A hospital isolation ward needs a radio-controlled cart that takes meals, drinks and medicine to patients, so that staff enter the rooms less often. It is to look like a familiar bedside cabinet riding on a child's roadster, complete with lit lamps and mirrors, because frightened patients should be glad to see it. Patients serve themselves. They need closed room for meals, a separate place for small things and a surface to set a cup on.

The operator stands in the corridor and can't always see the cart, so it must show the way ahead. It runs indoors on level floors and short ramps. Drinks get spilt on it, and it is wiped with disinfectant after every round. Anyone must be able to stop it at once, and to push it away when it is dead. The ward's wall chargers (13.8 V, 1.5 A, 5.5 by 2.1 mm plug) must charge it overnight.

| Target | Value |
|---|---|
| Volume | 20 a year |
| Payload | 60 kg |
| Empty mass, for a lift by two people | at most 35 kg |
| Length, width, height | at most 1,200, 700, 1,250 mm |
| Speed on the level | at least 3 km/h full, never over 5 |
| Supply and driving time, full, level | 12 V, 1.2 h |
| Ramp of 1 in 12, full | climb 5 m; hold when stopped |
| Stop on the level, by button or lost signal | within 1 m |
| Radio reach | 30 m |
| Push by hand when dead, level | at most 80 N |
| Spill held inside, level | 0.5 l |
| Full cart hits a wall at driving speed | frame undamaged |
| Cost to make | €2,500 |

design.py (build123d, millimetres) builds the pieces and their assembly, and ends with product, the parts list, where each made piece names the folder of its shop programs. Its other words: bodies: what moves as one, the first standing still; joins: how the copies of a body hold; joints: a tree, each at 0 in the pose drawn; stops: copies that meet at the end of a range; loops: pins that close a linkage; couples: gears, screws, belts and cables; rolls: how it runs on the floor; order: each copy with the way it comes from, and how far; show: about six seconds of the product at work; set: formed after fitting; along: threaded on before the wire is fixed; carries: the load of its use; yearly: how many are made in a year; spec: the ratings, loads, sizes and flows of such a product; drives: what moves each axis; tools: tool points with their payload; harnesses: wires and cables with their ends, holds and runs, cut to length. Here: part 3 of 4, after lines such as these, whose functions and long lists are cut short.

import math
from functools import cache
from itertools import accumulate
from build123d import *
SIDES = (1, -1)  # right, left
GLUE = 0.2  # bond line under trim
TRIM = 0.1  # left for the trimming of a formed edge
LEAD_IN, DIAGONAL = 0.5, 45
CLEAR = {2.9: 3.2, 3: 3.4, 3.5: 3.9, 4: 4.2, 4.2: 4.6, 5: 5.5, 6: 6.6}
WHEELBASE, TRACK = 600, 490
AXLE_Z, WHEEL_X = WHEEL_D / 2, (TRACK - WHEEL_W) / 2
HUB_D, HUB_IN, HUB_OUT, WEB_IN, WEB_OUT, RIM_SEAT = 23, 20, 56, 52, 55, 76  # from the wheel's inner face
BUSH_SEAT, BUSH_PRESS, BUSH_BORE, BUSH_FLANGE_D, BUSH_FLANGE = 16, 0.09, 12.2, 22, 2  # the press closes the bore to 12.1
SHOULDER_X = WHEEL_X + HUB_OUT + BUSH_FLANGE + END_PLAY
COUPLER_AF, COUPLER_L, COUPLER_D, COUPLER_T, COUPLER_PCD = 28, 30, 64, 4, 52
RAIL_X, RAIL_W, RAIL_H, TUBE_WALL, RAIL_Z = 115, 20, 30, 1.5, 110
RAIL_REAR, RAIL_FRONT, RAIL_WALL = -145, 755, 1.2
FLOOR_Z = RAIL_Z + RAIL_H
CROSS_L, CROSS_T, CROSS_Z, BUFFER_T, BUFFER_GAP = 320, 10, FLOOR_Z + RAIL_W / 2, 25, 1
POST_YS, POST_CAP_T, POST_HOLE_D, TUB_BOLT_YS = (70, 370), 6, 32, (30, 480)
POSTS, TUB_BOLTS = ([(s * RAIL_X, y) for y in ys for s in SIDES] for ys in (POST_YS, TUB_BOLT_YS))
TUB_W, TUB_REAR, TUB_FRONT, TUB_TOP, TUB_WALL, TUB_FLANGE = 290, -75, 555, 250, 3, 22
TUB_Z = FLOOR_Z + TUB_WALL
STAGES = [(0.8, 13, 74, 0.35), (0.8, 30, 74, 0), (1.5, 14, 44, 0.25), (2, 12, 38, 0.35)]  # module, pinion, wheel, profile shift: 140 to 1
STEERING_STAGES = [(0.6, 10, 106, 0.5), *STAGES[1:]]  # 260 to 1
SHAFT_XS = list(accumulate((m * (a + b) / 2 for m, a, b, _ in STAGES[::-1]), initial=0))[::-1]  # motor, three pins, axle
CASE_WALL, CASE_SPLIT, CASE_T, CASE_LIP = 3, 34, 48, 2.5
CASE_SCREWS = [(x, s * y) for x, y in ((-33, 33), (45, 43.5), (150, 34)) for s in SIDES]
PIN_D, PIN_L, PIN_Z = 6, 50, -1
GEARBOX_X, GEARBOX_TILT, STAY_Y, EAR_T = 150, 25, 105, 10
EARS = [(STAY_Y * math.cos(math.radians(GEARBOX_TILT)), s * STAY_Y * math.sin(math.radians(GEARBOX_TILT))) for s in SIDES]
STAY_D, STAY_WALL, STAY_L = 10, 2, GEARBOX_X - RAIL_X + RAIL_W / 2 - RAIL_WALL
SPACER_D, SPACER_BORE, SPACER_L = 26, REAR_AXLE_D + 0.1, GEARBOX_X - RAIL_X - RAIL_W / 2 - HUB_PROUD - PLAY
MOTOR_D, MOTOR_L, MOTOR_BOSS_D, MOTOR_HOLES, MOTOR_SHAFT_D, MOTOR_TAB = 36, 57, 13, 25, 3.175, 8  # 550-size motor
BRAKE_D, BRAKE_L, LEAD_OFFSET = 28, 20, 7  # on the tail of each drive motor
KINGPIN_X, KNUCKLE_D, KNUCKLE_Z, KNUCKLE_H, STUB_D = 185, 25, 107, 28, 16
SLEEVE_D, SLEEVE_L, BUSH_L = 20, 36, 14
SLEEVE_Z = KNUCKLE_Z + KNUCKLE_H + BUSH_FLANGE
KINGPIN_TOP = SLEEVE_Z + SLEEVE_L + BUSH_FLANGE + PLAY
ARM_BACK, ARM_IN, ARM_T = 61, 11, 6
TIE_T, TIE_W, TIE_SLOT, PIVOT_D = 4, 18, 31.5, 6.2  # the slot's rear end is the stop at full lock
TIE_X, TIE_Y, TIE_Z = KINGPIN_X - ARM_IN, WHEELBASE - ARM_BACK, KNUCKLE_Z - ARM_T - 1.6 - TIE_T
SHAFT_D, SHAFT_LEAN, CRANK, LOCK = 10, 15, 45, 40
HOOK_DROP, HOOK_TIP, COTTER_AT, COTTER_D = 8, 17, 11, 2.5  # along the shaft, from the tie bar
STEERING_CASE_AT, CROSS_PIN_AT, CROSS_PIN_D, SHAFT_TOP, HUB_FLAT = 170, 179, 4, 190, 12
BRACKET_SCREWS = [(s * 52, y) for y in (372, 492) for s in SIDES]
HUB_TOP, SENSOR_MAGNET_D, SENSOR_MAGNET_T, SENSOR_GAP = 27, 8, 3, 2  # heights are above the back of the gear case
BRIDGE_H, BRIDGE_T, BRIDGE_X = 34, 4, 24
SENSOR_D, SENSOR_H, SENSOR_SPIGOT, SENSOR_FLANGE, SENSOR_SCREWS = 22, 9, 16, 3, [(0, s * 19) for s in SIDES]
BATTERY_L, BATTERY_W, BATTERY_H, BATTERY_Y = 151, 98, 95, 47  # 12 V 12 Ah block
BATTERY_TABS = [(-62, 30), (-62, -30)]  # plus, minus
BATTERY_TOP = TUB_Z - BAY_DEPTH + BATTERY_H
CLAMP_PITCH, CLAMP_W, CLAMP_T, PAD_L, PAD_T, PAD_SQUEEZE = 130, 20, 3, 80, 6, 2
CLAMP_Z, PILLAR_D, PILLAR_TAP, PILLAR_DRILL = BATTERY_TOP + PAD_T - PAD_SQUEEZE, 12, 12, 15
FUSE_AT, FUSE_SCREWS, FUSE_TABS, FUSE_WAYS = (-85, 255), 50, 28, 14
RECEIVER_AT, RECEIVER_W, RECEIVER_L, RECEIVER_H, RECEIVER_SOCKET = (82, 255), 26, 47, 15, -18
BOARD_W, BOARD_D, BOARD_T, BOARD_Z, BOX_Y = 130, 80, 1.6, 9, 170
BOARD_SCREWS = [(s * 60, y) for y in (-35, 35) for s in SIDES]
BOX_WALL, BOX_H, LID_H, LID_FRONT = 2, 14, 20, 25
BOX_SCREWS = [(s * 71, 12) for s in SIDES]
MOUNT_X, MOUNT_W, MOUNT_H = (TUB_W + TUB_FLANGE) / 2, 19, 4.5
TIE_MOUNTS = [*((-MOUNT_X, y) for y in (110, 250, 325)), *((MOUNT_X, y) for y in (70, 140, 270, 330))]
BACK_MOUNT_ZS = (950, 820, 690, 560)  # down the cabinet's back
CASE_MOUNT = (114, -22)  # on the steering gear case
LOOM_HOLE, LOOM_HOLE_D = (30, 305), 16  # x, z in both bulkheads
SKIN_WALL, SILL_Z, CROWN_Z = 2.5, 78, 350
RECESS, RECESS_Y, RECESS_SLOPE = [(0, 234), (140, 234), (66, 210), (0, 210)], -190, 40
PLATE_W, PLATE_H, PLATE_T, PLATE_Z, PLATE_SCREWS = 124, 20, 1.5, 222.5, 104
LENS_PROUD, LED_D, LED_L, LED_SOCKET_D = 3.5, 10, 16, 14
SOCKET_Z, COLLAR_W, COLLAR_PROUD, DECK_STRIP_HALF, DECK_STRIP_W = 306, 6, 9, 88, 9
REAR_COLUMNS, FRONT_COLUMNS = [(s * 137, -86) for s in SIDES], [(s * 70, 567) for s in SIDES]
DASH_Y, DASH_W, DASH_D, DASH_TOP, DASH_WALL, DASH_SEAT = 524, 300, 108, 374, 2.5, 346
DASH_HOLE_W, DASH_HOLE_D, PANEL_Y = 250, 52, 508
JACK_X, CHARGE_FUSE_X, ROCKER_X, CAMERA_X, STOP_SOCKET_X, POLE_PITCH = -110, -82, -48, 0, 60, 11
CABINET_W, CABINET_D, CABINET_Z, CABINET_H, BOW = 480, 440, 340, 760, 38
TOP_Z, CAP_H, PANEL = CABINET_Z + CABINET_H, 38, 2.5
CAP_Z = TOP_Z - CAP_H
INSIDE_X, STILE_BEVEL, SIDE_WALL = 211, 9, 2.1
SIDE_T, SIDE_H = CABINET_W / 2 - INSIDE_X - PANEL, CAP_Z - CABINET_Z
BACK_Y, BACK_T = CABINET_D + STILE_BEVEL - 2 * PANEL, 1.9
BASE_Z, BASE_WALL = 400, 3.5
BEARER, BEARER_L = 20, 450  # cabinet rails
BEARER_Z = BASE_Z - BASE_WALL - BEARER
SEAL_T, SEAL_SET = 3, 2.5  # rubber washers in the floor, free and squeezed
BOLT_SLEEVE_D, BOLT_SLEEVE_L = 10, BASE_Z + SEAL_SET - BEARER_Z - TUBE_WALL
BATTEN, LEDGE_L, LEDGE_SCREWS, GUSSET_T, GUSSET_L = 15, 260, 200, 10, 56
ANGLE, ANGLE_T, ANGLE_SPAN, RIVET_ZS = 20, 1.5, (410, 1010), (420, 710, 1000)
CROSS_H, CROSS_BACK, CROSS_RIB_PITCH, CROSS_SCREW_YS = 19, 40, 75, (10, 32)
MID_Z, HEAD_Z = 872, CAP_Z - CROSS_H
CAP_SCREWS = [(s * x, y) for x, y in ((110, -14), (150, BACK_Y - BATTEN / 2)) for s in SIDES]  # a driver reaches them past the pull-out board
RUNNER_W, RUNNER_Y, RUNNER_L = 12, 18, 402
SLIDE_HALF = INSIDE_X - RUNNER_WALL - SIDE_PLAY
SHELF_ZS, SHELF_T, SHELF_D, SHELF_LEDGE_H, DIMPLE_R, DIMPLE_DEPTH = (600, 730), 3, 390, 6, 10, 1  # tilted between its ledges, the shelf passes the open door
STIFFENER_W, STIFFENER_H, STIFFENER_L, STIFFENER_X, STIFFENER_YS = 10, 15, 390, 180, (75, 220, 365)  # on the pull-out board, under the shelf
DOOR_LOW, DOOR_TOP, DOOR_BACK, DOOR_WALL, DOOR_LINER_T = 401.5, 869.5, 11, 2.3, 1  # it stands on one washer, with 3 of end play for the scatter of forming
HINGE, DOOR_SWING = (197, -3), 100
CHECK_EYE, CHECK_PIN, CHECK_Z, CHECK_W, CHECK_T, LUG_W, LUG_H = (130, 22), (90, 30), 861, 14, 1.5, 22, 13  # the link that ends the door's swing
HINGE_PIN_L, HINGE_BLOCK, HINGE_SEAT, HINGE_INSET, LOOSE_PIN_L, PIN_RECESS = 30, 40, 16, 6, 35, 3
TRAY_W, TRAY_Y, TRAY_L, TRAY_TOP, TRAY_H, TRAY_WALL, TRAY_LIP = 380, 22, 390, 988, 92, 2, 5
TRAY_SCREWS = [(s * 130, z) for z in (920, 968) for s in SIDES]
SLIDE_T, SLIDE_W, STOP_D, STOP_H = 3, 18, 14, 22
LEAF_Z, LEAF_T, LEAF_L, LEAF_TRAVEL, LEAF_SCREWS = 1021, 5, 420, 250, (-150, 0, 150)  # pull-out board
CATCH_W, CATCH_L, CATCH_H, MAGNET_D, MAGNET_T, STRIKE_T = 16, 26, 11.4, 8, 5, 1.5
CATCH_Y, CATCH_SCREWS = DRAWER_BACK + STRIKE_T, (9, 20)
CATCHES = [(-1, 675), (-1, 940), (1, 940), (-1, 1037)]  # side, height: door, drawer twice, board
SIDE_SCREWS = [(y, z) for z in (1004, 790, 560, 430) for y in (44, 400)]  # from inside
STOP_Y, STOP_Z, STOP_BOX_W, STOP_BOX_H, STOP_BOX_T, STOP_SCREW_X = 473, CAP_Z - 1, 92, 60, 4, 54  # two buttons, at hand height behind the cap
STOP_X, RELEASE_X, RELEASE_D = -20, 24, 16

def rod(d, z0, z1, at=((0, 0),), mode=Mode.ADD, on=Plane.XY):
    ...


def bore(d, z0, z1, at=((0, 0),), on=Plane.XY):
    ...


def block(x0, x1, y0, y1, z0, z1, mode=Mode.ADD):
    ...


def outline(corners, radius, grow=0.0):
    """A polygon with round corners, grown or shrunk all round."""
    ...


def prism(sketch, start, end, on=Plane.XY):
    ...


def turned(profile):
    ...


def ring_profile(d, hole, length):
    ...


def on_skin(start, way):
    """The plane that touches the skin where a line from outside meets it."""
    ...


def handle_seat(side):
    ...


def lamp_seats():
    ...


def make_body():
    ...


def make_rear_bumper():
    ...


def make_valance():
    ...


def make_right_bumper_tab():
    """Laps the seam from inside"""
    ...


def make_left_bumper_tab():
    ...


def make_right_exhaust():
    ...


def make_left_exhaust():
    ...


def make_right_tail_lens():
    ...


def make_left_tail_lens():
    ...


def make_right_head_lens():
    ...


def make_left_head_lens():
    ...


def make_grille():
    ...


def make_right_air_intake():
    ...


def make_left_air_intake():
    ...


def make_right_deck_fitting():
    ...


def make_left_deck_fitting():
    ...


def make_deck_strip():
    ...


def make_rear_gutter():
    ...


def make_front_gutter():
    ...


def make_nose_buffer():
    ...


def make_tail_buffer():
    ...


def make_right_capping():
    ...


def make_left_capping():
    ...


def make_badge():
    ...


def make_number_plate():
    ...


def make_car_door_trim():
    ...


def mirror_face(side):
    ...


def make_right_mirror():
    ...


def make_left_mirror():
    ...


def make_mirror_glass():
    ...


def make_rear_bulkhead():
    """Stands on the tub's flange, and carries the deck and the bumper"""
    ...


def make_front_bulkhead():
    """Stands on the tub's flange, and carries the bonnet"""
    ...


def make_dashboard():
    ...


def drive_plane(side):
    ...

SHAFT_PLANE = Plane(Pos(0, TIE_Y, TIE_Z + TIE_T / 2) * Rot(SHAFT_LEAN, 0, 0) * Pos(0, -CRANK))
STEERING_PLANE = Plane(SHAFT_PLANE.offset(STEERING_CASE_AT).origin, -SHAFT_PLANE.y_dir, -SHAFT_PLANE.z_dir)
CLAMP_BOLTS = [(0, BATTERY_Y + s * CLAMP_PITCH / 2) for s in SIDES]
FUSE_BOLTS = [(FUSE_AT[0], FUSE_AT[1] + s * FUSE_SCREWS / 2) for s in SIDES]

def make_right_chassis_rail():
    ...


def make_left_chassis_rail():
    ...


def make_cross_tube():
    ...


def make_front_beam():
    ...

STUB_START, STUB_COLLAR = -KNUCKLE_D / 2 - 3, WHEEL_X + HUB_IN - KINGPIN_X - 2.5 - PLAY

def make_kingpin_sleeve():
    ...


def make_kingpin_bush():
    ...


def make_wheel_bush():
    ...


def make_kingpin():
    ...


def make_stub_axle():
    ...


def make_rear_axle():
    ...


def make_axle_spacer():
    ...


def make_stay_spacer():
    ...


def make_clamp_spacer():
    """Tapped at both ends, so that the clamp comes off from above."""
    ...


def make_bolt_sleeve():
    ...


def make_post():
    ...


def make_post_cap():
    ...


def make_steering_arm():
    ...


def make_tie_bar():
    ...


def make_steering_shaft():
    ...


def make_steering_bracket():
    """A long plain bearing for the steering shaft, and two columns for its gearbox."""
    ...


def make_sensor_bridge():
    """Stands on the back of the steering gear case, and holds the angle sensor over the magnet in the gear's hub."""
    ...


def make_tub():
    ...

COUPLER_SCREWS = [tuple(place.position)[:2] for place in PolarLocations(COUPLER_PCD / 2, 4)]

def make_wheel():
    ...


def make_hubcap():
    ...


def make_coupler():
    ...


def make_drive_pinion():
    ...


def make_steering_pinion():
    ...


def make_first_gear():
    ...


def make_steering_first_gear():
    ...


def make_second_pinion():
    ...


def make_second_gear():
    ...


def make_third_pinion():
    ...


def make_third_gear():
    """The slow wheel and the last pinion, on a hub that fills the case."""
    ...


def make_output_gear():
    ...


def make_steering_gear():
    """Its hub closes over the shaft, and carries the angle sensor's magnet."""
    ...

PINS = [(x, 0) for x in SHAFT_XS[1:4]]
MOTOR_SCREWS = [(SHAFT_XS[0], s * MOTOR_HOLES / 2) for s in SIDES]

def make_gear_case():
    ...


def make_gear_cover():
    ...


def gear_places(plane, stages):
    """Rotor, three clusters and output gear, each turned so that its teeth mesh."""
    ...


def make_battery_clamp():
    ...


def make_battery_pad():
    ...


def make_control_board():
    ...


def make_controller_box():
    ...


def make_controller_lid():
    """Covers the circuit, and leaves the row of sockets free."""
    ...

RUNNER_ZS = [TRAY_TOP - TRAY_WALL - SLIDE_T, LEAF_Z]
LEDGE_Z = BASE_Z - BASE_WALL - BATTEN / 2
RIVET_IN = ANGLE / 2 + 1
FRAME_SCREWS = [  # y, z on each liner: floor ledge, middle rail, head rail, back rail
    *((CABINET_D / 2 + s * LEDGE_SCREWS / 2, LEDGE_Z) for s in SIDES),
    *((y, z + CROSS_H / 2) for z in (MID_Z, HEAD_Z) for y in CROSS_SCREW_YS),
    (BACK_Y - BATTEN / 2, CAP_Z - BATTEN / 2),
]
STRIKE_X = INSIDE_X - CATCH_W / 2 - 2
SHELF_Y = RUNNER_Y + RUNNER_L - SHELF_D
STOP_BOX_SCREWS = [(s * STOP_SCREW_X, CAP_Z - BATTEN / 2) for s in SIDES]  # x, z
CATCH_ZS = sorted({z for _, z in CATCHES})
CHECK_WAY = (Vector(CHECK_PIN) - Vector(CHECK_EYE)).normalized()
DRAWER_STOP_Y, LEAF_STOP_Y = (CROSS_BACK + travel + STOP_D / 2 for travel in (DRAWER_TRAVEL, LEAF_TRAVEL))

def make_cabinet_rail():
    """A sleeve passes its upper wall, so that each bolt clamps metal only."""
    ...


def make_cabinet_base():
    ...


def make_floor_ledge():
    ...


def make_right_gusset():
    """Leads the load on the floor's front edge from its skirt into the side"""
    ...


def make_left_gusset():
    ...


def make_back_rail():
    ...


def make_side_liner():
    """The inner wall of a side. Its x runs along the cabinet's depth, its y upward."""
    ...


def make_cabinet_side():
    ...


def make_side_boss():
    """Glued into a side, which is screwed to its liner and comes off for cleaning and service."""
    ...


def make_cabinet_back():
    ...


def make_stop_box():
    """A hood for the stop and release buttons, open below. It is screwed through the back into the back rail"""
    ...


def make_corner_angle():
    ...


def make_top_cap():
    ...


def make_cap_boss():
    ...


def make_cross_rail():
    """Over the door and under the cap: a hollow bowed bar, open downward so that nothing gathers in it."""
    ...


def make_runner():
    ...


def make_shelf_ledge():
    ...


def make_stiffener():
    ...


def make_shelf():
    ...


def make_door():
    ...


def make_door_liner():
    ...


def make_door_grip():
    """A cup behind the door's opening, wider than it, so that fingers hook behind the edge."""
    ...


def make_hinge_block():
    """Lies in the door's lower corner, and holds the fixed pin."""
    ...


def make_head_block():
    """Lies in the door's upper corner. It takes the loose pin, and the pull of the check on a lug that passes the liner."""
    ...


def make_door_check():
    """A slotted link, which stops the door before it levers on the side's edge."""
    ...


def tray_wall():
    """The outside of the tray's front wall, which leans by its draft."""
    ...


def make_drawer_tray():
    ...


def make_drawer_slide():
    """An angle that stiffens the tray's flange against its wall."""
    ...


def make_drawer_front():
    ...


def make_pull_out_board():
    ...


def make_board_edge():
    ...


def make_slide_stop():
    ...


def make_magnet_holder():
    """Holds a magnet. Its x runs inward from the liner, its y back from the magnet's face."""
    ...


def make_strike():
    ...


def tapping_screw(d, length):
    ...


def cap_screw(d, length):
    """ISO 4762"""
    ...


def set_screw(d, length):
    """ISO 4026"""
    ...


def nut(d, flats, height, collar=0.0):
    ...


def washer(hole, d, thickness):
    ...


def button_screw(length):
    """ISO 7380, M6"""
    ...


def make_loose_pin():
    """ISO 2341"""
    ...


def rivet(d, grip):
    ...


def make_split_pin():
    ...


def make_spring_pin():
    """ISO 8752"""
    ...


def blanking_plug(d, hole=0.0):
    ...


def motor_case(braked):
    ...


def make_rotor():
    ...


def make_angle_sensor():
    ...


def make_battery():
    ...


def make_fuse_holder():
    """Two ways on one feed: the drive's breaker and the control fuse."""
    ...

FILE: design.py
def make_main_switch():
    with BuildPart() as switch:
        block(-15, 15, -11, 11, -20, 0)
        block(-16.5, 16.5, -12.5, 12.5, 0, 2)
        add(prism(outline([(-12, 0), (12, 0), (12, 8), (0, 4), (-12, 3.5)], 1), -9, 9, Plane.XZ))
        with BuildSketch(Plane.XZ):
            Polygon((-15, -9), (15, -9), (15.7, -DASH_WALL), (-15.7, -DASH_WALL), align=None)
        extrude(amount=4, both=True)
        with Locations((0, 0, -24)), GridLocations(10, POLE_PITCH, 3, 2):
            Box(0.8, 6.3, 8)
    return switch.part


def make_stop_button():
    with BuildPart() as button:
        add(turned([(0, -14), (11, -14), (11, 0), (15, 0), (15, 8), (9, 8), (9, 14), (20, 14), (20, 20), (13, 25), (0, 26)]))
        rod(20, -30, -14)
        with Locations((0, 0, -34)), GridLocations(12, 0, 2, 1):
            Box(0.5, 2.8, 8)
    return button.part


def make_release_button():
    r = RELEASE_D / 2
    with BuildPart() as button:
        add(turned([(0, -20), (r - 1, -20), (r - 1, -12), (r, -12), (r, 0), (r + 2, 0), (r + 2, 3), (r - 1, 3), (r - 1, 7), (0, 8)]))
        with Locations((0, 0, -24)), GridLocations(8, 0, 2, 1):
            Box(0.5, 2.8, 8)
    return button.part


def make_stop_socket():
    """IEC 61076-2-104 M8"""
    return turned([(0, -10), (4, -10), (4, 0), (5.5, 0), (5.5, 3), (4.5, 3), (4.5, 8), (0, 8)])


def make_charge_fuse():
    with BuildPart() as holder:
        add(turned([(0, -24), (5, -24), (5, -12), (6, -12), (6, 0), (7.5, 0), (7.5, 3), (6, 3), (6, 10), (0, 10)]))
        with Locations((0, 0, -27)), GridLocations(0, 7, 1, 2):
            Box(4, 0.5, 6)
    return holder.part


def make_receiver():
    with BuildPart() as receiver:
        with BuildSketch():
            RectangleRounded(RECEIVER_W, RECEIVER_L, 3)
        extrude(amount=RECEIVER_H)
    return receiver.part


def make_charging_socket():
    return turned([(0, -13), (3.25, -13), (3.25, -8), (4, -8), (4, 0), (5, 0), (5, 2), (2.8, 2), (2.8, -7), (1, -7), (1, 1), (0, 1)])


def make_camera():
    with BuildPart() as camera:
        block(-18, 18, -15, 15, 0, 32)
        fillet(camera.edges().filter_by(Axis.Y), 5)
        rod(16, -25, -15, [(0, 17)], on=Plane.XZ)
        bore(10, -25, -23, [(0, 17)], Plane.XZ)
        rod(10, -12, 0)
    return camera.part


def make_tie_mount():
    with BuildPart() as mount:
        with BuildSketch():
            RectangleRounded(MOUNT_W, MOUNT_W, 2)
        extrude(amount=1.5)
        block(-3, 3, -4.5, 4.5, 0, MOUNT_H)
        block(-3, 3, -2.2, 2.2, 1.5, MOUNT_H - 1.2, Mode.SUBTRACT)
    return mount.part

def make_lamp():
    with BuildPart() as lamp:
        rod(LED_D, -LED_L, 0)
        fillet(lamp.edges().sort_by(Axis.Z)[-1], 3)
    return lamp.part


# Places

FLIP, SQUARE = Rot(180, 0, 0), Rot(0, 0, -DIAGONAL)


def across(side, x, y, z):
    """A place on that side, whose z points outward."""
    return Plane((side * x, y, z), (0, side, 0), (side, 0, 0)).location


def facing(way, x, y, z):
    """A place whose z points forward (way 1) or back, and whose y points up."""
    return Plane((x, y, z), (-way, 0, 0), (0, way, 0)).location


CASES = [plane.location for plane in (drive_plane(1), drive_plane(-1), STEERING_PLANE)]
TRAINS = [gear_places(drive_plane(1), STAGES), gear_places(drive_plane(-1), STAGES), gear_places(STEERING_PLANE, STEERING_STAGES)]
WHEELS = [Pos(0, y) * drive_plane(s).offset(WHEEL_X - GEARBOX_X).location for y in (0, WHEELBASE) for s in SIDES]
KNUCKLES = [Pos(s * KINGPIN_X, WHEELBASE) for s in SIDES]
SIDE_PANELS = [across(s, INSIDE_X + PANEL, CABINET_D / 2, CABINET_Z + SIDE_H / 2) for s in SIDES]
BACK_MOUNTS = [facing(1, 0, BACK_Y + BACK_T, z) for z in BACK_MOUNT_ZS]
SENSOR = CASES[2] * Pos(0, 0, -BRIDGE_H) * FLIP
MOUNTS = [*(Pos(x, y, TUB_TOP) for x, y in TIE_MOUNTS), *BACK_MOUNTS, CASES[2] * Pos(CASE_MOUNT) * FLIP * Rot(0, 0, 90)]
MOUNTED_ON = ["Tub-1"] * len(TIE_MOUNTS) + ["Cabinet back-1"] * len(BACK_MOUNTS) + ["Gear case-3"]
CONTROLLER, SHAFT = Pos(0, BOX_Y, TUB_Z), SHAFT_PLANE.location

if __name__ == "__main__":
    def each(piece, places):
        return [place * piece for place in places]

    short_screw, small_screw, long_screw = tapping_screw(4.2, 13), tapping_screw(2.9, 9.5), tapping_screw(4.2, 16)
    m4_nut, m5_nut, m6_nut = nut(4, 7, 3.2, 1.8), nut(5, 8, 4.7, 1.5), nut(6, 10, 5.2, 1.8)
    m5_washer, m6_washer, wide_washer = washer(5.3, 10, 1), washer(6.4, 12, 1.6), washer(6.4, 18, 1.6)
    nut_seats = [*(wheel * Pos(0, 0, SHOULDER_X - WHEEL_X) for wheel in WHEELS), *(k * Pos(0, 0, KINGPIN_TOP) for k in KNUCKLES)]
    assembly = Compound(children=[
        Pos(RAIL_X, 0, RAIL_Z + RAIL_H / 2) * make_right_chassis_rail(),  # Right chassis rail-1
        Pos(-RAIL_X, 0, RAIL_Z + RAIL_H / 2) * make_left_chassis_rail(),  # Left chassis rail-1
        *each(make_cross_tube(), (Pos(0, y, CROSS_Z) for y in (RAIL_REAR + CROSS_T / 2, RAIL_FRONT - CROSS_T / 2))),  # Cross tube
        Pos(0, WHEELBASE, FLOOR_Z + RAIL_W / 2) * make_front_beam(),  # Front beam-1
        *each(make_kingpin_sleeve(), (k * Pos(0, 0, SLEEVE_Z) for k in KNUCKLES)),  # Kingpin sleeve
        *each(make_kingpin_bush(), (k * end for end in (Pos(0, 0, SLEEVE_Z - BUSH_FLANGE), Pos(0, 0, SLEEVE_Z + SLEEVE_L + BUSH_FLANGE) * FLIP) for k in KNUCKLES)),  # Kingpin bush
        *each(make_kingpin(), (k * Pos(0, 0, KNUCKLE_Z) for k in KNUCKLES)),  # Kingpin
        *each(make_stub_axle(), (across(s, KINGPIN_X, WHEELBASE, AXLE_Z) for s in SIDES)),  # Stub axle
        *each(make_steering_arm(), (Plane((s * KINGPIN_X, WHEELBASE, KNUCKLE_Z - ARM_T), (-s * ARM_IN, -ARM_BACK, 0)).location for s in SIDES)),  # Steering arm
        Pos(0, TIE_Y, TIE_Z) * make_tie_bar(),  # Tie bar-1
        *each(cap_screw(6, 20), (Pos(s * TIE_X, TIE_Y, KNUCKLE_Z) for s in SIDES)),  # Pivot bolt
        *each(m6_washer, (Pos(s * TIE_X, TIE_Y, TIE_Z + TIE_T) for s in SIDES)),  # Pivot washer
        *each(m6_nut, (Pos(s * TIE_X, TIE_Y, TIE_Z - 0.2) * FLIP for s in SIDES)),  # Pivot nut
        SHAFT * make_steering_shaft(),  # Steering shaft-1
        SHAFT * across(1, 0, CRANK, COTTER_AT) * make_split_pin(),  # Split pin-1
        SHAFT * across(1, -HUB_FLAT, 0, CROSS_PIN_AT) * make_spring_pin(),  # Spring pin-1
        Pos() * make_steering_bracket(),  # Steering bracket-1
        *each(short_screw, (Pos(x, y, FLOOR_Z) * FLIP for x, y in BRACKET_SCREWS)),  # Bracket screw
        *each(tapping_screw(4.8, 25), (CASES[2] * Pos(x, y) * FLIP for x, y in EARS)),  # Ear screw
        Pos() * make_tub(),  # Tub-1
        *each(make_post(), (Pos(x, y, FLOOR_Z) for x, y in POSTS)),  # Post
        *each(make_post_cap(), (Pos(x, y, BEARER_Z - POST_CAP_T) for x, y in POSTS)),  # Post cap
        *each(cap_screw(6, 16), (Pos(x, y, FLOOR_Z - RAIL_WALL) * FLIP for x, y in TUB_BOLTS)),  # Tub bolt
        *each(wide_washer, (Pos(x, y, TUB_Z) for x, y in TUB_BOLTS)),  # Tub washer
        *each(m6_nut, (Pos(x, y, TUB_Z + 1.6) for x, y in TUB_BOLTS)),  # Tub nut
        across(1, 0, 0, AXLE_Z) * make_rear_axle(),  # Rear axle-1
        *each(make_axle_spacer(), (across(s, RAIL_X + RAIL_W / 2, 0, AXLE_Z) * Rot(0, 0, -90) for s in SIDES)),  # Axle spacer
        *each(set_screw(5, 5), (Pos(s * (RAIL_X + (RAIL_W + SPACER_L) / 2), 0, AXLE_Z - SPACER_D / 2) * FLIP for s in SIDES)),  # Set screw
        *each(make_stay_spacer(), (across(s, GEARBOX_X - STAY_L, STAY_Y, AXLE_Z) for s in SIDES)),  # Stay spacer
        *each(m5_washer, (across(s, GEARBOX_X + EAR_T, STAY_Y, AXLE_Z) for s in SIDES)),  # Stay washer
        *each(cap_screw(5, 65), (across(s, GEARBOX_X + EAR_T + 1, STAY_Y, AXLE_Z) for s in SIDES)),  # Stay bolt
        *each(m5_nut, (across(s, RAIL_X - RAIL_W / 2, STAY_Y, AXLE_Z) * FLIP for s in SIDES)),  # Stay nut
        *each(make_gear_case(), CASES),  # Gear case
        *each(make_gear_cover(), CASES),  # Gear cover
        *each(tapping_screw(3.5, 25), (case * Pos(x, y, CASE_T) for case in CASES for x, y in CASE_SCREWS)),  # Case screw
        *each(motor_case(True), (case * Pos(SHAFT_XS[0], 0) for case in CASES[:2])),  # Drive motor
        *each(make_rotor(), (train[0] for train in TRAINS[:2])),  # Drive rotor
        CASES[2] * Pos(SHAFT_XS[0], 0) * motor_case(False),  # Steering motor-1
        TRAINS[2][0] * make_rotor(),  # Steering rotor-1
        *each(cap_screw(3, 6), (case * Pos(x, y, CASE_WALL) for case in CASES for x, y in MOTOR_SCREWS)),  # Motor screw
        *each(turned(ring_profile(PIN_D, 0, PIN_L)), (case * Pos(x, y, PIN_Z) for case in CASES for x, y in PINS)),  # Gear pin
        *each(make_drive_pinion(), (train[0] for train in TRAINS[:2])),  # Drive pinion
        TRAINS[2][0] * make_steering_pinion(),  # Steering pinion-1
        *each(make_first_gear(), (train[1] for train in TRAINS[:2])),  # First gear
        TRAINS[2][1] * make_steering_first_gear(),  # Steering first gear-1
        *each(make_second_pinion(), (train[1] for train in TRAINS)),  # Second pinion
        *each(make_second_gear(), (train[2] for train in TRAINS)),  # Second gear
        *each(make_third_pinion(), (train[2] for train in TRAINS)),  # Third pinion
        *each(make_third_gear(), (train[3] for train in TRAINS)),  # Third gear
        *each(make_output_gear(), CASES[:2]),  # Output gear
        CASES[2] * make_steering_gear(),  # Steering gear-1
        CASES[2] * Pos(0, 0, -HUB_TOP) * washer(0, SENSOR_MAGNET_D, SENSOR_MAGNET_T),  # Sensor magnet-1
        CASES[2] * make_sensor_bridge(),  # Sensor bridge-1
        *each(tapping_screw(3.5, 13), (CASES[2] * Pos(x, y, -BRIDGE_T) * FLIP for x, y in CASE_SCREWS[:2])),  # Bridge screw
        SENSOR * make_angle_sensor(),  # Angle sensor-1
        *each(small_screw, (SENSOR * Pos(x, y, SENSOR_FLANGE) for x, y in SENSOR_SCREWS)),  # Sensor screw
        *each(make_wheel(), WHEELS),  # Wheel
        *each(make_wheel_bush(), (wheel * Pos(0, 0, HUB_OUT + BUSH_FLANGE) * FLIP for wheel in WHEELS)),  # Wheel bush
        *each(make_hubcap(), WHEELS),  # Hubcap
        *each(make_coupler(), (wheel * Pos(0, 0, HUB_IN) for wheel in WHEELS[:2])),  # Coupler
        *each(short_screw, (wheel * Pos(x, y, HUB_IN - COUPLER_T) * FLIP for wheel in WHEELS[:2] for x, y in COUPLER_SCREWS)),  # Coupler screw
        *each(washer(13, 24, 2.5), (across(s, KINGPIN_X + STUB_COLLAR, WHEELBASE, AXLE_Z) for s in SIDES)),  # Thrust washer
        *each(washer(10.5, 20, 2), nut_seats),  # Axle washer
        *each(nut(10, 16, 8.4, 3), (seat * Pos(0, 0, 2) for seat in nut_seats)),  # Axle nut
        Pos(0, BATTERY_Y, BATTERY_TOP - BATTERY_H) * make_battery(),  # Battery-1
        Pos(0, BATTERY_Y, CLAMP_Z - PAD_T) * make_battery_pad(),  # Battery pad-1
        Pos(0, BATTERY_Y, CLAMP_Z) * make_battery_clamp(),  # Battery clamp-1
        *each(make_clamp_spacer(), (Pos(x, y, TUB_Z) for x, y in CLAMP_BOLTS)),  # Clamp spacer
        *each(cap_screw(5, 12), (Pos(x, y, CLAMP_Z + CLAMP_T) for x, y in CLAMP_BOLTS)),  # Clamp bolt
        *each(m5_washer, (Pos(x, y, FLOOR_Z) * FLIP for x, y in CLAMP_BOLTS)),  # Clamp washer
        *each(cap_screw(5, 12), (Pos(x, y, FLOOR_Z - 1) * FLIP for x, y in CLAMP_BOLTS)),  # Spacer bolt
        Pos(*FUSE_AT, TUB_Z) * make_fuse_holder(),  # Fuse holder-1
        *each(cap_screw(4, 12), (Pos(x, y, TUB_Z + 3) for x, y in FUSE_BOLTS)),  # Fuse bolt
        *each(m4_nut, (Pos(x, y, FLOOR_Z) * FLIP for x, y in FUSE_BOLTS)),  # Fuse nut
        *each(make_tie_mount(), MOUNTS),  # Tie mount
        Pos(*RECEIVER_AT, TUB_Z) * make_receiver(),  # Receiver-1
        CONTROLLER * make_controller_box(),  # Controller box-1
        CONTROLLER * Pos(0, 0, BOARD_Z) * make_control_board(),  # Control board-1
        CONTROLLER * Pos(0, 0, BOX_H) * make_controller_lid(),  # Controller lid-1
        *each(small_screw, (CONTROLLER * Pos(x, y, -TUB_WALL) * FLIP for x, y in BOX_SCREWS)),  # Box screw
        *each(small_screw, (CONTROLLER * Pos(x, y, BOARD_Z + BOARD_T) for x, y in BOARD_SCREWS)),  # Board screw
        *each(small_screw, (CONTROLLER * Pos(x, y, BOX_H + 3) for x, y in BOX_SCREWS)),  # Lid screw
        Pos() * make_body(),  # Body-1
        Pos() * make_rear_bumper(),  # Rear bumper-1
        Pos() * make_valance(),  # Valance-1
        Pos() * make_right_bumper_tab(),  # Right bumper tab-1
        Pos() * make_left_bumper_tab(),  # Left bumper tab-1
        Pos() * make_right_exhaust(),  # Right exhaust-1
        Pos() * make_left_exhaust(),  # Left exhaust-1
        Pos() * make_right_tail_lens(),  # Right tail lens-1
        Pos() * make_left_tail_lens(),  # Left tail lens-1
        Pos() * make_right_head_lens(),  # Right head lens-1
        Pos() * make_left_head_lens(),  # Left head lens-1
        *each(make_lamp(), (seat.location for seat in lamp_seats())),  # Lamp
        Pos() * make_grille(),  # Grille-1
        Pos() * make_right_air_intake(),  # Right air intake-1
        Pos() * make_left_air_intake(),  # Left air intake-1
        Pos() * make_right_deck_fitting(),  # Right deck fitting-1
        Pos() * make_left_deck_fitting(),  # Left deck fitting-1
        Pos() * make_deck_strip(),  # Deck strip-1
        SQUARE * make_rear_gutter(),  # Rear gutter-1
        SQUARE * make_front_gutter(),  # Front gutter-1
        Pos(0, 0, CROSS_Z - BUFFER_T / 2) * make_nose_buffer(),  # Nose buffer-1
        Pos(0, 0, CROSS_Z - BUFFER_T / 2) * make_tail_buffer(),  # Tail buffer-1
        SQUARE * make_right_capping(),  # Right capping-1
        SQUARE * make_left_capping(),  # Left capping-1
        Pos() * make_badge(),  # Badge-1
        facing(-1, 0, RECESS_Y - TRIM, PLATE_Z) * make_number_plate(),  # Number plate-1
        *each(tapping_screw(2.9, 13), (facing(-1, s * PLATE_SCREWS / 2, RECESS_Y - TRIM - PLATE_T, PLATE_Z) for s in SIDES)),  # Plate screw
        *each(make_car_door_trim(), (handle_seat(s).offset(GLUE).location for s in SIDES)),  # Car door trim
        Pos() * make_right_mirror(),  # Right mirror-1
        Pos() * make_left_mirror(),  # Left mirror-1
        *each(make_mirror_glass(), (mirror_face(s).location for s in SIDES)),  # Mirror glass
        Pos() * make_rear_bulkhead(),  # Rear bulkhead-1
        Pos() * make_front_bulkhead(),  # Front bulkhead-1
        *each(washer(4.3, 12, 1), (Pos(x, y, TUB_TOP - TUB_WALL) * FLIP for x, y in REAR_COLUMNS + FRONT_COLUMNS)),  # Body washer
        *each(long_screw, (Pos(x, y, TUB_TOP - TUB_WALL - 1) * FLIP for x, y in REAR_COLUMNS + FRONT_COLUMNS)),  # Body screw
        *each(long_screw, (Pos(x, y, SOCKET_Z) for x, y in REAR_COLUMNS)),  # Deck screw
        Pos() * make_dashboard(),  # Dashboard-1
        *each(tapping_screw(4.2, 32), (Pos(x, y, DASH_SEAT) for x, y in FRONT_COLUMNS)),  # Dashboard screw
        Pos(ROCKER_X, PANEL_Y, DASH_TOP) * make_main_switch(),  # Main switch-1
        Pos(JACK_X, PANEL_Y, DASH_TOP) * make_charging_socket(),  # Charging socket-1
        Pos(JACK_X, PANEL_Y, DASH_TOP + 2) * blanking_plug(5.6, 2.4),  # Socket cap-1
        Pos(STOP_SOCKET_X, PANEL_Y, DASH_TOP) * make_stop_socket(),  # Stop socket-1
        *each(nut(8, 13, 4), (Pos(x, PANEL_Y, DASH_TOP - DASH_WALL) * FLIP for x in (JACK_X, STOP_SOCKET_X))),  # Socket nut
        Pos(CHARGE_FUSE_X, PANEL_Y, DASH_TOP) * make_charge_fuse(),  # Charge fuse-1
        Pos(CHARGE_FUSE_X, PANEL_Y, DASH_TOP - DASH_WALL) * FLIP * nut(12, 18, 6),  # Charge fuse nut-1
        Pos(CAMERA_X, PANEL_Y, DASH_TOP) * make_camera(),  # Camera-1
        Pos(CAMERA_X, PANEL_Y, DASH_TOP - DASH_WALL) * FLIP * nut(10, 16, 5),  # Camera nut-1
        *each(make_cabinet_rail(), (Pos(0, y, BEARER_Z + BEARER / 2) for y in POST_YS)),  # Cabinet rail
        Pos() * make_cabinet_base(),  # Cabinet base-1
        *each(make_bolt_sleeve(), (Pos(x, y, BEARER_Z + TUBE_WALL) for x, y in POSTS)),  # Bolt sleeve
        *each(washer(BOLT_SLEEVE_D, 18, SEAL_T), (Pos(x, y, BASE_Z) for x, y in POSTS)),  # Sealing washer
        *each(wide_washer, (Pos(x, y, BASE_Z + SEAL_SET) for x, y in POSTS)),  # Wide washer
        *each(button_screw(35), (Pos(x, y, BASE_Z + SEAL_SET + 1.6) for x, y in POSTS)),  # Cabinet bolt
        *each(make_side_liner(), (Plane.YZ.offset(x).location for x in (INSIDE_X, -INSIDE_X - PANEL))),  # Side liner
        *each(make_cabinet_side(), SIDE_PANELS),  # Cabinet side
        *each(make_side_boss(), (across(s, INSIDE_X + PANEL, y, z) for s in SIDES for y, z in SIDE_SCREWS)),  # Side boss
        *each(short_screw, (across(s, INSIDE_X, y, z) * FLIP for s in SIDES for y, z in SIDE_SCREWS)),  # Side screw
        *each(blanking_plug(CLEAR[2.9]), (across(1, INSIDE_X, CATCH_Y + y, z) * FLIP for z in CATCH_ZS if (1, z) not in CATCHES for y in CATCH_SCREWS)),  # Liner plug
        *each(make_floor_ledge(), (Pos(s * (INSIDE_X - BATTEN / 2), CABINET_D / 2, LEDGE_Z) for s in SIDES)),  # Floor ledge
        Pos() * make_right_gusset(),  # Right gusset-1
        Pos() * make_left_gusset(),  # Left gusset-1
        *each(make_runner(), (Pos(s * INSIDE_X, RUNNER_Y + RUNNER_L / 2, z) * Rot(0, 0, 90 + 90 * s) for s in SIDES for z in RUNNER_ZS)),  # Runner
        *each(make_shelf_ledge(), (Pos(s * (INSIDE_X - RUNNER_W / 2), RUNNER_Y + RUNNER_L / 2, z - SHELF_LEDGE_H / 2) for s in SIDES for z in SHELF_ZS)),  # Shelf ledge
        *each(make_cross_rail(), (Pos(0, 0, z) * SQUARE for z in (MID_Z, HEAD_Z))),  # Cross rail
        Pos(0, BACK_Y - BATTEN / 2, CAP_Z - BATTEN / 2) * make_back_rail(),  # Back rail-1
        *each(long_screw, (across(s, INSIDE_X + PANEL, y, z) for s in SIDES for y, z in FRAME_SCREWS)),  # Frame screw
        facing(1, 0, BACK_Y, 0) * make_cabinet_back(),  # Cabinet back-1
        *each(make_corner_angle(), (Pos(s * INSIDE_X, BACK_Y, ANGLE_SPAN[0]) * Rot(0, 0, 225 - 45 * s) for s in SIDES)),  # Corner angle
        *each(rivet(4, PANEL + ANGLE_T), (across(s, INSIDE_X + PANEL, BACK_Y - RIVET_IN, z) for s in SIDES for z in RIVET_ZS)),  # Rivet
        *each(rivet(4, BACK_T + ANGLE_T), (facing(1, s * (INSIDE_X - RIVET_IN), BACK_Y + BACK_T, z) for s in SIDES for z in RIVET_ZS)),  # Back rivet
        Pos(0, 0, CAP_Z) * make_top_cap(),  # Top cap-1
        *each(make_cap_boss(), (Pos(x, y, CAP_Z) for x, y in CAP_SCREWS)),  # Cap boss
        *each(tapping_screw(4.2, 32), (Pos(x, y, CAP_Z - BATTEN) * FLIP for x, y in CAP_SCREWS)),  # Cap screw
        Pos() * make_stop_box(),  # Stop box-1
        *each(tapping_screw(4.2, 19), (facing(1, x, BACK_Y + BACK_T + STOP_BOX_T, z) for x, z in STOP_BOX_SCREWS)),  # Stop box screw
        Pos(STOP_X, STOP_Y, STOP_Z) * make_stop_button(),  # Stop button-1
        Pos(STOP_X, STOP_Y, STOP_Z - STOP_BOX_T) * FLIP * nut(22, 27, 5),  # Button nut-1
        Pos(RELEASE_X, STOP_Y, STOP_Z) * make_release_button(),  # Release button-1
        Pos(RELEASE_X, STOP_Y, STOP_Z - STOP_BOX_T) * FLIP * nut(RELEASE_D, 19, 4),  # Release nut-1
        Pos(0, SHELF_Y, SHELF_ZS[0]) * make_shelf(),  # Shelf-1
        *each(make_stiffener(), (Pos(s * STIFFENER_X, RUNNER_Y + STIFFENER_L / 2, LEAF_Z + LEAF_T + STIFFENER_H / 2) for s in SIDES)),  # Stiffener
        *each(make_stiffener(), (Pos(0, SHELF_Y + y, SHELF_ZS[0] - STIFFENER_H / 2) * Rot(0, 0, 90) for y in STIFFENER_YS)),  # Stiffener
        Pos() * make_door(),  # Door-1
        facing(1, 0, DOOR_BACK, (DOOR_LOW + DOOR_TOP) / 2) * make_door_liner(),  # Door liner-1
        Pos() * make_door_grip(),  # Door grip-1
        Pos() * make_hinge_block(),  # Hinge block-1
        Pos() * make_head_block(),  # Head block-1
        Plane((*CHECK_EYE, CHECK_Z), CHECK_WAY).location * make_door_check(),  # Door check-1
        Pos(*CHECK_EYE, CHECK_Z + CHECK_T + 0.2) * button_screw(25),  # Check bolt-1
        Pos(*CHECK_PIN, MID_Z + CROSS_H - PIN_RECESS) * button_screw(40),  # Check pin-1
        *each(m6_nut, (Pos(*at, z) * FLIP for at, z in ((CHECK_EYE, CHECK_Z - LUG_H), (CHECK_PIN, MID_Z), (CHECK_PIN, CHECK_Z - 1.5)))),  # Check nut
        Pos(*HINGE, DOOR_LOW + HINGE_INSET + HINGE_SEAT - HINGE_PIN_L) * turned(ring_profile(PIN_D, 0, HINGE_PIN_L)),  # Hinge pin-1
        Pos(*HINGE, MID_Z + CROSS_H - PIN_RECESS) * make_loose_pin(),  # Loose pin-1
        Pos(*HINGE, BASE_Z) * m6_washer,  # Door washer-1
        Pos() * make_drawer_tray(),  # Drawer tray-1
        *each(make_drawer_slide(), (Pos(s * (SLIDE_HALF - SLIDE_W), TRAY_Y + TRAY_L / 2, TRAY_TOP - TRAY_WALL) * Rot(0, 0, 90 - 90 * s) for s in SIDES)),  # Drawer slide
        SQUARE * make_drawer_front(),  # Drawer front-1
        *each(short_screw, (tray_wall().location * Pos(x, z, -TRAY_WALL) * FLIP for x, z in TRAY_SCREWS)),  # Drawer screw
        Pos(0, -6, LEAF_Z) * make_pull_out_board(),  # Pull-out board-1
        SQUARE * make_board_edge(),  # Board edge-1
        *each(long_screw, (Pos(x, 3, LEAF_Z) * FLIP for x in LEAF_SCREWS)),  # Edge screw
        *each(make_slide_stop(), (Pos(0, DRAWER_STOP_Y, TRAY_TOP - TRAY_H) * FLIP, Pos(0, LEAF_STOP_Y, LEAF_Z + LEAF_T))),  # Slide stop
        *each(long_screw, (Pos(0, DRAWER_STOP_Y, TRAY_TOP - TRAY_H + TRAY_WALL), Pos(0, LEAF_STOP_Y, LEAF_Z) * FLIP)),  # Stop screw
        *each(make_magnet_holder(), (Pos(s * INSIDE_X, CATCH_Y, z) * Rot(0, 90 + 90 * s, 0) for s, z in CATCHES)),  # Magnet holder
        *each(small_screw, (across(s, INSIDE_X + PANEL, CATCH_Y + y, z) for s, z in CATCHES for y in CATCH_SCREWS)),  # Holder screw
        *each(washer(0, MAGNET_D, MAGNET_T), (facing(1, s * STRIKE_X, CATCH_Y, z) for s, z in CATCHES)),  # Magnet
        *each(make_strike(), (facing(-1, s * STRIKE_X, CATCH_Y, z) for s, z in CATCHES)),  # Strike

    ])


# Wiring
#
# Rail        Source                                                        Volts  Amps
# +12V        battery, self-resetting 15 A breaker, main switch, plug J1    12     4.5 level, 8 rated, 16 for seconds
# CONTROL     battery, 3 A fuse                                             12     1.8
# +12V_AUX    CONTROL, the main switch's second pole, stop button, plug J5  12     1.8
# RELEASE     CONTROL, release button, plug J5                              12     0.5
# +12V_LAMPS  +12V_AUX, 0.5 A resettable fuse F1                            12     0.3
# +5V         regulator U3, for the receiver, the sensor and the chips      5      0.07
# CHARGE      1.5 A wall charger, 2 A fuse; the switch then cuts the rest   13.8   1.5
#
# Load or input      Driver or input                                     Socket   Harness
# Drive motors       bridge Q5 to Q8; a shunt and a 16 A relay for each  J2, J3   Left motor lead, Right motor lead
# Their brakes       Q3, together with the relays; or RELEASE            J9, J10  Left brake lead, Right brake lead
# Steering motor     bridge U2                                           J4       Steering lead
# Angle sensor       U1, by an analogue input                            J11      Sensor lead
# Camera, headlamps  Q4                                                  J5       Front loom, Dashboard loom, Headlamp loom
# Tail lamps         Q4                                                  J6       Tail loom, Tail lamp loom
# Stop button        breaks +12V_AUX                                     J5       Switch loom, Stop lead, Dashboard loom, Front loom
# Release button     feeds RELEASE                                       J5       the same
# Receiver           U1, by its PPM output                               J7       Receiver lead
#
# U1 is programmed through J8. It ramps the speed up and down, to 2 km/h at most in reverse, and stops the cart when the signal is lost. At rest it sets the brakes.
# The stick sets the steering angle: let go, it brings the wheels straight, and they stop short of the slot's end. A sensor out of its range stops the cart.
# U1 holds each motor to 8 A, and parks the cart on its brakes for a minute once either has had the heat of 8 A for 10 s.
# It beeps from 11.3 V. After 15 s at 11 V or less, longer than a climb, it parks the cart and puts out lamps and camera; the steering still works.
# Stop button and main switch break +12V_AUX, which the turning motors can't feed: the relays part the motors from the bridge, and springs close the brakes.
# If the breaker opens, +12V strays from +12V_AUX; at an eighth either way comparator U5 drops relays and brakes, and U1 keeps them so until the next switching on.
# To push the cart, whether it is on, off or too flat to drive, a finger holds the release button. The motors then turn with no load, and the push is about 50 N.
# At 5.5 A the battery gives 7.6 Ah, or 1.4 h, and somewhat less down to 11 V. There are no fans.

UP, DOWN, RIGHT, LEFT, AHEAD, BEHIND = [0, 0, 1], [0, 0, -1], [1, 0, 0], [-1, 0, 0], [0, 1, 0], [0, -1, 0]


def socket(ref):
    return {"board": "Control board-1", "ref": ref, "out": UP}


def terminal(on, by, at, out, **more):
    return {"on": on, "by": by, "at": list(at), "out": list(out), **more}


def lamp_lead(k):
    seat = lamp_seats()[k - 1]
    return terminal(f"Lamp-{k}", "lead", seat.offset(-LED_L).origin, -seat.z_dir, row=list(seat.x_dir), pitch=2)


def tie(k, bundle):
    """A tie on mount k, round a bundle of that diameter."""
    seat = Plane(MOUNTS[k - 1]).offset(MOUNT_H + bundle / 2)
    return {"tie": f"Tie mount-{k}", "at": list(seat.origin), "along": list(seat.y_dir)}


def dab(x, y, along):
    """Hot glue under the body."""
    seat, way = on_skin((x, y, 400), (0, 0, -1)).offset(-SKIN_WALL - 3), Vector(along)
    return {"by": "glue", "on": "Body-1", "at": list(seat.origin), "along": list(way - seat.z_dir * way.dot(seat.z_dir))}


def motor_lead(name, motor, end, ref, nets, wire, amps, length, over):
    return {
        "name": name, "after": "Lid screw-1", "ends": {"board": {**socket(ref), "keyed": f"label {ref}"}, "motor": {"on": motor, **end}}, "runs": [["board", length, over, "motor"]],
        "wires": [[net, f"board.{k}", f"motor.{tab}", f"{wire} {colour}", amps] for k, (net, tab, colour) in enumerate(nets, 1)],
    }


def motor_tail(case, by, x, behind, pitch):
    """A pair of tabs or leads on the tail of a motor."""
    plane = Plane(case)
    return {"by": by, "at": list(plane.from_local_coords((SHAFT_XS[0] + x, 0, -MOTOR_L - behind))), "out": list(-plane.z_dir), "row": list(plane.x_dir), "pitch": pitch}


MOTOR_LEADS, BRAKE_LEADS = ([motor_tail(case, "lead", s * LEAD_OFFSET, BRAKE_L, 3) for case in CASES[:2]] for s in SIDES)
BRAKE_NETS = (("BRAKES", 1, "brown"), ("GND", 2, "black"))

# Body and chassis part at four plug pairs. These lie over the tub's flange, where a hand reaches them through the cockpit.
PAIRS = {
    "power": ("Deutsch 4", (-MOUNT_X, 400), AHEAD), "dashboard": ("JST SM 4", (MOUNT_X - 10, 400), AHEAD),
    "head": ("JST SM 2", (MOUNT_X + 12, 400), AHEAD), "tail": ("JST SM 2", (MOUNT_X, 10), BEHIND),
}
LAMP_NETS = (("+12V_LAMPS", "red"), ("LAMPS", "white"))


def half_pair(name, mates, on_body=False):
    by, at, way = PAIRS[name]
    return {"by": by, "at": [*at, TUB_TOP + 8], "out": list(Vector(way) * (1 if on_body else -1)), "row": RIGHT, "mates": mates, **({"after": "Body screw-1"} if on_body else {})}


def lamp_wires():
    return [[net, f"plug.{k}", f"{lamp}.{k}", f"AWG26 {colour}", 0.025] for lamp in ("right", "left") for k, (net, colour) in enumerate(LAMP_NETS, 1)]


def supply_pair(start, first, end, pin, amps):
    return [[net, f"{start}.{first + k}", f"{end}.{pin + k}", f"AWG24 {colour}", amps] for k, (net, colour) in enumerate(LAMP_NETS)]


def stop_pair(start, end):
    return [[net, f"{start}.{k}", f"{end}.{k}", f"AWG22 {colour}", amps] for k, (net, colour, amps) in enumerate((("RELEASE", "brown", 0.5), ("+12V_AUX", "red", 1.8)), 1)]


def stop_socket(way):
    """Two of its four leads."""
    return terminal("Stop socket-1", "lead", (STOP_SOCKET_X + 1.5 * way, PANEL_Y, DASH_TOP - 10), DOWN, row=AHEAD, pitch=2.5)


def fuse_way(way):
    return terminal("Fuse holder-1", "spade 6.3", (FUSE_AT[0] + way * FUSE_WAYS / 2, FUSE_AT[1] + FUSE_TABS / 2, TUB_Z + 18), UP)


def switch_pole(way):
    return terminal("Main switch-1", "spade 6.3", (ROCKER_X, PANEL_Y + way * POLE_PITCH / 2, DASH_TOP - 24), DOWN, row=RIGHT, pitch=10)


harnesses = [
    # The left motor faces the other way, so its leads are crossed.
    motor_lead("Right motor lead", "Drive motor-1", MOTOR_LEADS[0], "J3", (("RIGHT_A", 1, "red"), ("MOTOR_B", 2, "blue")), "AWG16", 3.8, 130, [14, 180, 208]),
    motor_lead("Left motor lead", "Drive motor-2", MOTOR_LEADS[1], "J2", (("LEFT_A", 2, "red"), ("MOTOR_B", 1, "blue")), "AWG16", 3.8, 115, [-24, 178, 206]),
    motor_lead("Right brake lead", "Drive motor-1", BRAKE_LEADS[0], "J10", BRAKE_NETS, "AWG24", 0.25, 155, [0, 170, 200]),
    motor_lead("Left brake lead", "Drive motor-2", BRAKE_LEADS[1], "J9", BRAKE_NETS, "AWG24", 0.25, 130, [-30, 175, 190]),
    motor_lead("Steering lead", "Steering motor-1", motor_tail(CASES[2], "spade 4.8", 0, MOTOR_TAB / 2, MOTOR_HOLES), "J4", (("STEER_A", 1, "yellow"), ("STEER_B", 2, "green")), "AWG20", 0.85, 195, [8, 230, 300]),
    {
        "name": "Sensor lead", "after": "Lid screw-1",
        "ends": {
            "board": socket("J11"),
            "sensor": terminal("Angle sensor-1", "lead", Plane(SENSOR).from_local_coords((SENSOR_D / 2, 0, SENSOR_H / 2)), STEERING_PLANE.x_dir, row=RIGHT, pitch=1.5),
        },
        "holds": {"t12": tie(12, 4)},
        "runs": [{"via": ["board", 190, [45, 240, 215], "t12", 120, "sensor"], "cover": "sleeve"}],
        "wires": [[net, f"board.{k}", f"sensor.{k}", f"AWG26 {colour}", 0.015] for k, (net, colour) in enumerate((("HALL", "white"), ("+5V", "red"), ("GND", "black")), 1)],
    },
    {
        "name": "Battery lead", "after": "Clamp bolt-1",
        "ends": {
            "plus": terminal("Battery-1", "spade 6.3", (BATTERY_TABS[0][0], BATTERY_Y + BATTERY_TABS[0][1], BATTERY_TOP + 4), UP),
            "fuse": terminal("Fuse holder-1", "spade 6.3", (FUSE_AT[0], FUSE_AT[1] - FUSE_TABS / 2, TUB_Z + 18), UP),
        },
        "runs": [["plus", 245, [-68, 115, 272], [-84, 220, 240], "fuse"]],
        "wires": [["BATTERY", "plus.1", "fuse.1", "AWG14 red", 10]],
    },
    {
        "name": "Receiver lead", "after": "Receiver-1",
        "ends": {"board": socket("J7"), "receiver": terminal("Receiver-1", "Dupont 3", (RECEIVER_AT[0], RECEIVER_AT[1] + RECEIVER_SOCKET, TUB_Z + RECEIVER_H), UP, row=AHEAD)},
        "runs": [["board", 85, [68, 220, 195], "receiver"]],
        "wires": [[net, f"board.{k}", f"receiver.{k}", f"AWG26 {colour}", 0.04] for k, (net, colour) in enumerate((("PPM", "white"), ("+5V", "red"), ("GND", "black")), 1)],
    },
    {
        "name": "Power loom", "after": "Clamp bolt-1",
        "ends": {
            "board": socket("J1"), "plug": half_pair("power", "Switch loom.plug"),
            "minus": terminal("Battery-1", "spade 6.3", (BATTERY_TABS[1][0], BATTERY_Y + BATTERY_TABS[1][1], BATTERY_TOP + 4), UP),
            "fuse": fuse_way(-1), "control": fuse_way(1),
            "earth": {"by": "splice", "at": [-MOUNT_X, 165, TUB_TOP + 8], "along": AHEAD},
        },
        "holds": {"t1": tie(1, 4), "t2": tie(2, 6), "t3": tie(3, 7)},
        "runs": [
            ["minus", 175, [-110, 30, 280], "t1", 57, "earth", 88, "t2", 78, "t3", 65, "plug"],
            ["board", 200, [-100, 200, 262], "t2"],
            ["fuse", 165, [-118, 280, 260], "t3"],
            ["control", 185, [-105, 285, 268], "t3"],
        ],
        "wires": [
            ["FUSED", "fuse.1", "plug.1", "AWG14 red", 8], ["+12V", "plug.2", "board.2", "AWG14 red", 8], ["CONTROL", "control.1", "plug.4", "AWG20 violet", 1.8],
            ["GND", "minus.1", "earth.1", "AWG14 black", 10], ["GND", "earth.1", "board.1", "AWG14 black", 10], ["GND", "plug.3", "earth.1", "AWG18 black", 1.5],
        ],
    },
    {
        "name": "Switch loom", "after": "Charge fuse nut-1",
        "ends": {
            "plug": half_pair("power", "Power loom.plug", True),
            "switch": switch_pole(-1), "pole": switch_pole(1), "stop": stop_socket(-1),
            "fuse": terminal("Charge fuse-1", "solder", (CHARGE_FUSE_X, PANEL_Y, DASH_TOP - 30), DOWN, row=AHEAD, pitch=7),
            "jack": terminal("Charging socket-1", "solder", (JACK_X, PANEL_Y, DASH_TOP - 13), DOWN, row=RIGHT, pitch=4),
        },
        "holds": {"fork": {"at": [-130, 480, 275], "along": [0.7, 0.7, 0]}},
        "runs": [["plug", 85, "fork", 140, [-70, 508, 280], "switch"], ["fork", 95, "fuse"], ["fork", 100, "jack"], ["fork", 150, [-75, 522, 282], "pole", 170, [10, 520, 300], "stop"]],
        "wires": [
            ["FUSED", "plug.1", "switch.2", "AWG14 red", 8], ["+12V", "switch.3", "plug.2", "AWG14 red", 8], ["CHARGE", "switch.1", "fuse.1", "AWG14 orange", 1.5],
            ["CHARGER", "fuse.2", "jack.1", "AWG18 orange", 1.5], ["GND", "jack.2", "plug.3", "AWG18 black", 1.5],
            ["CONTROL", "plug.4", "pole.2", "AWG20 violet", 1.8], ["CONTROL", "pole.2", "stop.1", "AWG22 violet", 0.5], ["STOP_LOOP", "pole.3", "stop.2", "AWG22 yellow", 1.8],
        ],
    },
    {
        "name": "Front loom", "after": "Clamp bolt-1",
        "ends": {"board": socket("J5"), "dashboard": half_pair("dashboard", "Dashboard loom.plug"), "lamps": half_pair("head", "Headlamp loom.plug")},
        "holds": {"t6": tie(6, 5), "t7": tie(7, 5)},
        "runs": [{"via": ["board", 220, [80, 222, 258], "t6", 63, "t7"], "cover": "sleeve"}, ["t7", 68, "dashboard"], ["t7", 68, "lamps"]],
        "wires": [*stop_pair("board", "dashboard"), *supply_pair("board", 3, "dashboard", 3, 0.17), *supply_pair("board", 5, "lamps", 1, 0.05)],
    },
    {
        "name": "Dashboard loom", "after": "Camera nut-1",
        "ends": {
            "plug": half_pair("dashboard", "Front loom.dashboard", True),
            "camera": terminal("Camera-1", "lead", (CAMERA_X, PANEL_Y, DASH_TOP - 12), DOWN, row=RIGHT, pitch=2),
            "stop": stop_socket(1),
        },
        "holds": {"fork": {"at": [110, 480, 285], "along": [-0.7, 0.7, 0]}},
        "runs": [{"via": ["plug", 95, "fork"], "cover": "sleeve"}, ["fork", 105, "stop"], ["fork", 165, [30, 508, 305], "camera"]],
        "wires": [*stop_pair("plug", "stop"), *supply_pair("plug", 3, "camera", 1, 0.17)],
    },
    {
        "name": "Headlamp loom", "after": "Lamp-4",
        "ends": {"plug": half_pair("head", "Front loom.lamps", True), "right": lamp_lead(3), "left": lamp_lead(4)},
        "holds": {"scuttle": dab(MOUNT_X, 490, AHEAD), "bonnet": dab(LOOM_HOLE[0], 630, AHEAD), "wing": dab(-LOOM_HOLE[0], 700, LEFT)},
        "runs": [
            {"via": ["plug", 125, "scuttle", 235, [90, 540, 305], [LOOM_HOLE[0], FRONT_COLUMNS[0][1], LOOM_HOLE[1]], "bonnet"], "cover": "sleeve"},
            ["bonnet", 120, "wing", 215, [-150, 725, 260], "left"],
            ["bonnet", 250, [130, 725, 260], "right"],
        ],
        "wires": lamp_wires(),
    },
    {
        "name": "Tail loom", "after": "Clamp bolt-1",
        "ends": {"board": socket("J6"), "lamps": half_pair("tail", "Tail lamp loom.plug")},
        "holds": {"t5": tie(5, 4), "t4": tie(4, 4)},
        "runs": [{"via": ["board", 200, [100, 190, 255], "t5", 73, "t4", 53, "lamps"], "cover": "sleeve"}],
        "wires": supply_pair("board", 1, "lamps", 1, 0.05),
    },
    {
        "name": "Tail lamp loom", "after": "Lamp-4",
        "ends": {"plug": half_pair("tail", "Tail loom.lamps", True), "right": lamp_lead(1), "left": lamp_lead(2)},
        "holds": {"deck": dab(LOOM_HOLE[0], -128, BEHIND), "across": dab(-LOOM_HOLE[0], -145, LEFT)},
        "runs": [
            {"via": ["plug", 230, [LOOM_HOLE[0], REAR_COLUMNS[0][1], LOOM_HOLE[1]], "deck"], "cover": "sleeve"},
            ["deck", 80, "across", 170, [-150, -132, 280], "left"],
            ["deck", 185, [125, -145, 290], "right"],
        ],
        "wires": lamp_wires(),
    },
    {
        "name": "Stop lead", "after": "Stop box screw-1",
        "ends": {
            "button": terminal("Stop button-1", "spade 2.8", (STOP_X, STOP_Y, STOP_Z - 34), DOWN, row=RIGHT, pitch=12),
            "release": terminal("Release button-1", "spade 2.8", (RELEASE_X, STOP_Y, STOP_Z - 24), DOWN, row=RIGHT, pitch=8),
            "plug": terminal("Stop socket-1", "M8 4", (STOP_SOCKET_X, PANEL_Y, DASH_TOP + 8), UP),
        },
        "holds": {f"t{k}": tie(k, 5) for k in range(8, 12)},
        "runs": [{"via": ["button", 75, "t8", 131, "t9", 131, "t10", 131, "t11", 185, "plug"], "cover": "sleeve"}, {"via": ["release", 88, "t8"], "cover": "sleeve"}],
        "wires": [
            ["STOP_LOOP", "plug.1", "button.1", "AWG22 yellow", 1.8], ["+12V_AUX", "button.2", "plug.2", "AWG22 red", 1.8],
            ["CONTROL", "plug.3", "release.1", "AWG22 violet", 0.5], ["RELEASE", "release.2", "plug.4", "AWG22 brown", 0.5],
        ],
    },
]


# The product

HANDS = [(1, "right", RIGHT, LEFT), (2, "left", LEFT, RIGHT)]  # copy, name, outward, inward
DRIVES = ["right drive", "left drive", "steering"]
GEAR_NAMES = ["rotor", "first gear", "second gear", "third gear"]


def copies(name, first, last=None):
    return [f"{name}-{k}" for k in range(first, (last or first) + 1)]


def batch(name, size, number):
    """The copies that belong to the first, second or third of several like units."""
    return copies(name, size * (number - 1) + 1, size * number)


def put(names, way=None, travel=40):
    step = {"put": [names] if isinstance(names, str) else names}
    return {**step, "from": list(way), "travel": travel} if way is not None else step


def gear_copies(k):
    """Motor, rotor, and the five gears of gearbox k."""
    own = [f"Drive {n}-{k}" for n in ("motor", "rotor", "pinion")] + [f"First gear-{k}"] if k < 3 else [f"Steering {n}-1" for n in ("motor", "rotor", "pinion", "first gear")]
    return [*own, f"Second gear-{k}", f"Third gear-{k}", f"Output gear-{k}" if k < 3 else "Steering gear-1"]


def hinge(name, on, at, axis, **more):
    return {"name": name, "type": "hinge", "on": on, "moves": name, "at": list(at), "axis": list(axis), **more}


bodies = {
    "frame": ["Front beam-1"],
    "steering": ["Steering shaft-1", "Steering gear-1", "Sensor magnet-1", "Spring pin-1", "Split pin-1"],
    "tie bar": ["Tie bar-1"],
    "door": ["Door-1", "Door liner-1", "Door grip-1", "Strike-1", "Hinge pin-1", "Hinge block-1", "Head block-1", "Check bolt-1", "Check nut-1"],
    "door check": ["Door check-1"],
    "drawer": ["Drawer tray-1", "Drawer front-1", "Slide stop-1", "Stop screw-1", *copies("Drawer slide", 1, 2), *copies("Drawer screw", 1, 4), *copies("Strike", 2, 3)],
    "board": ["Pull-out board-1", "Board edge-1", "Slide stop-2", "Stop screw-2", "Strike-4", *copies("Edge screw", 1, 3), *copies("Stiffener", 1, 2)],
}
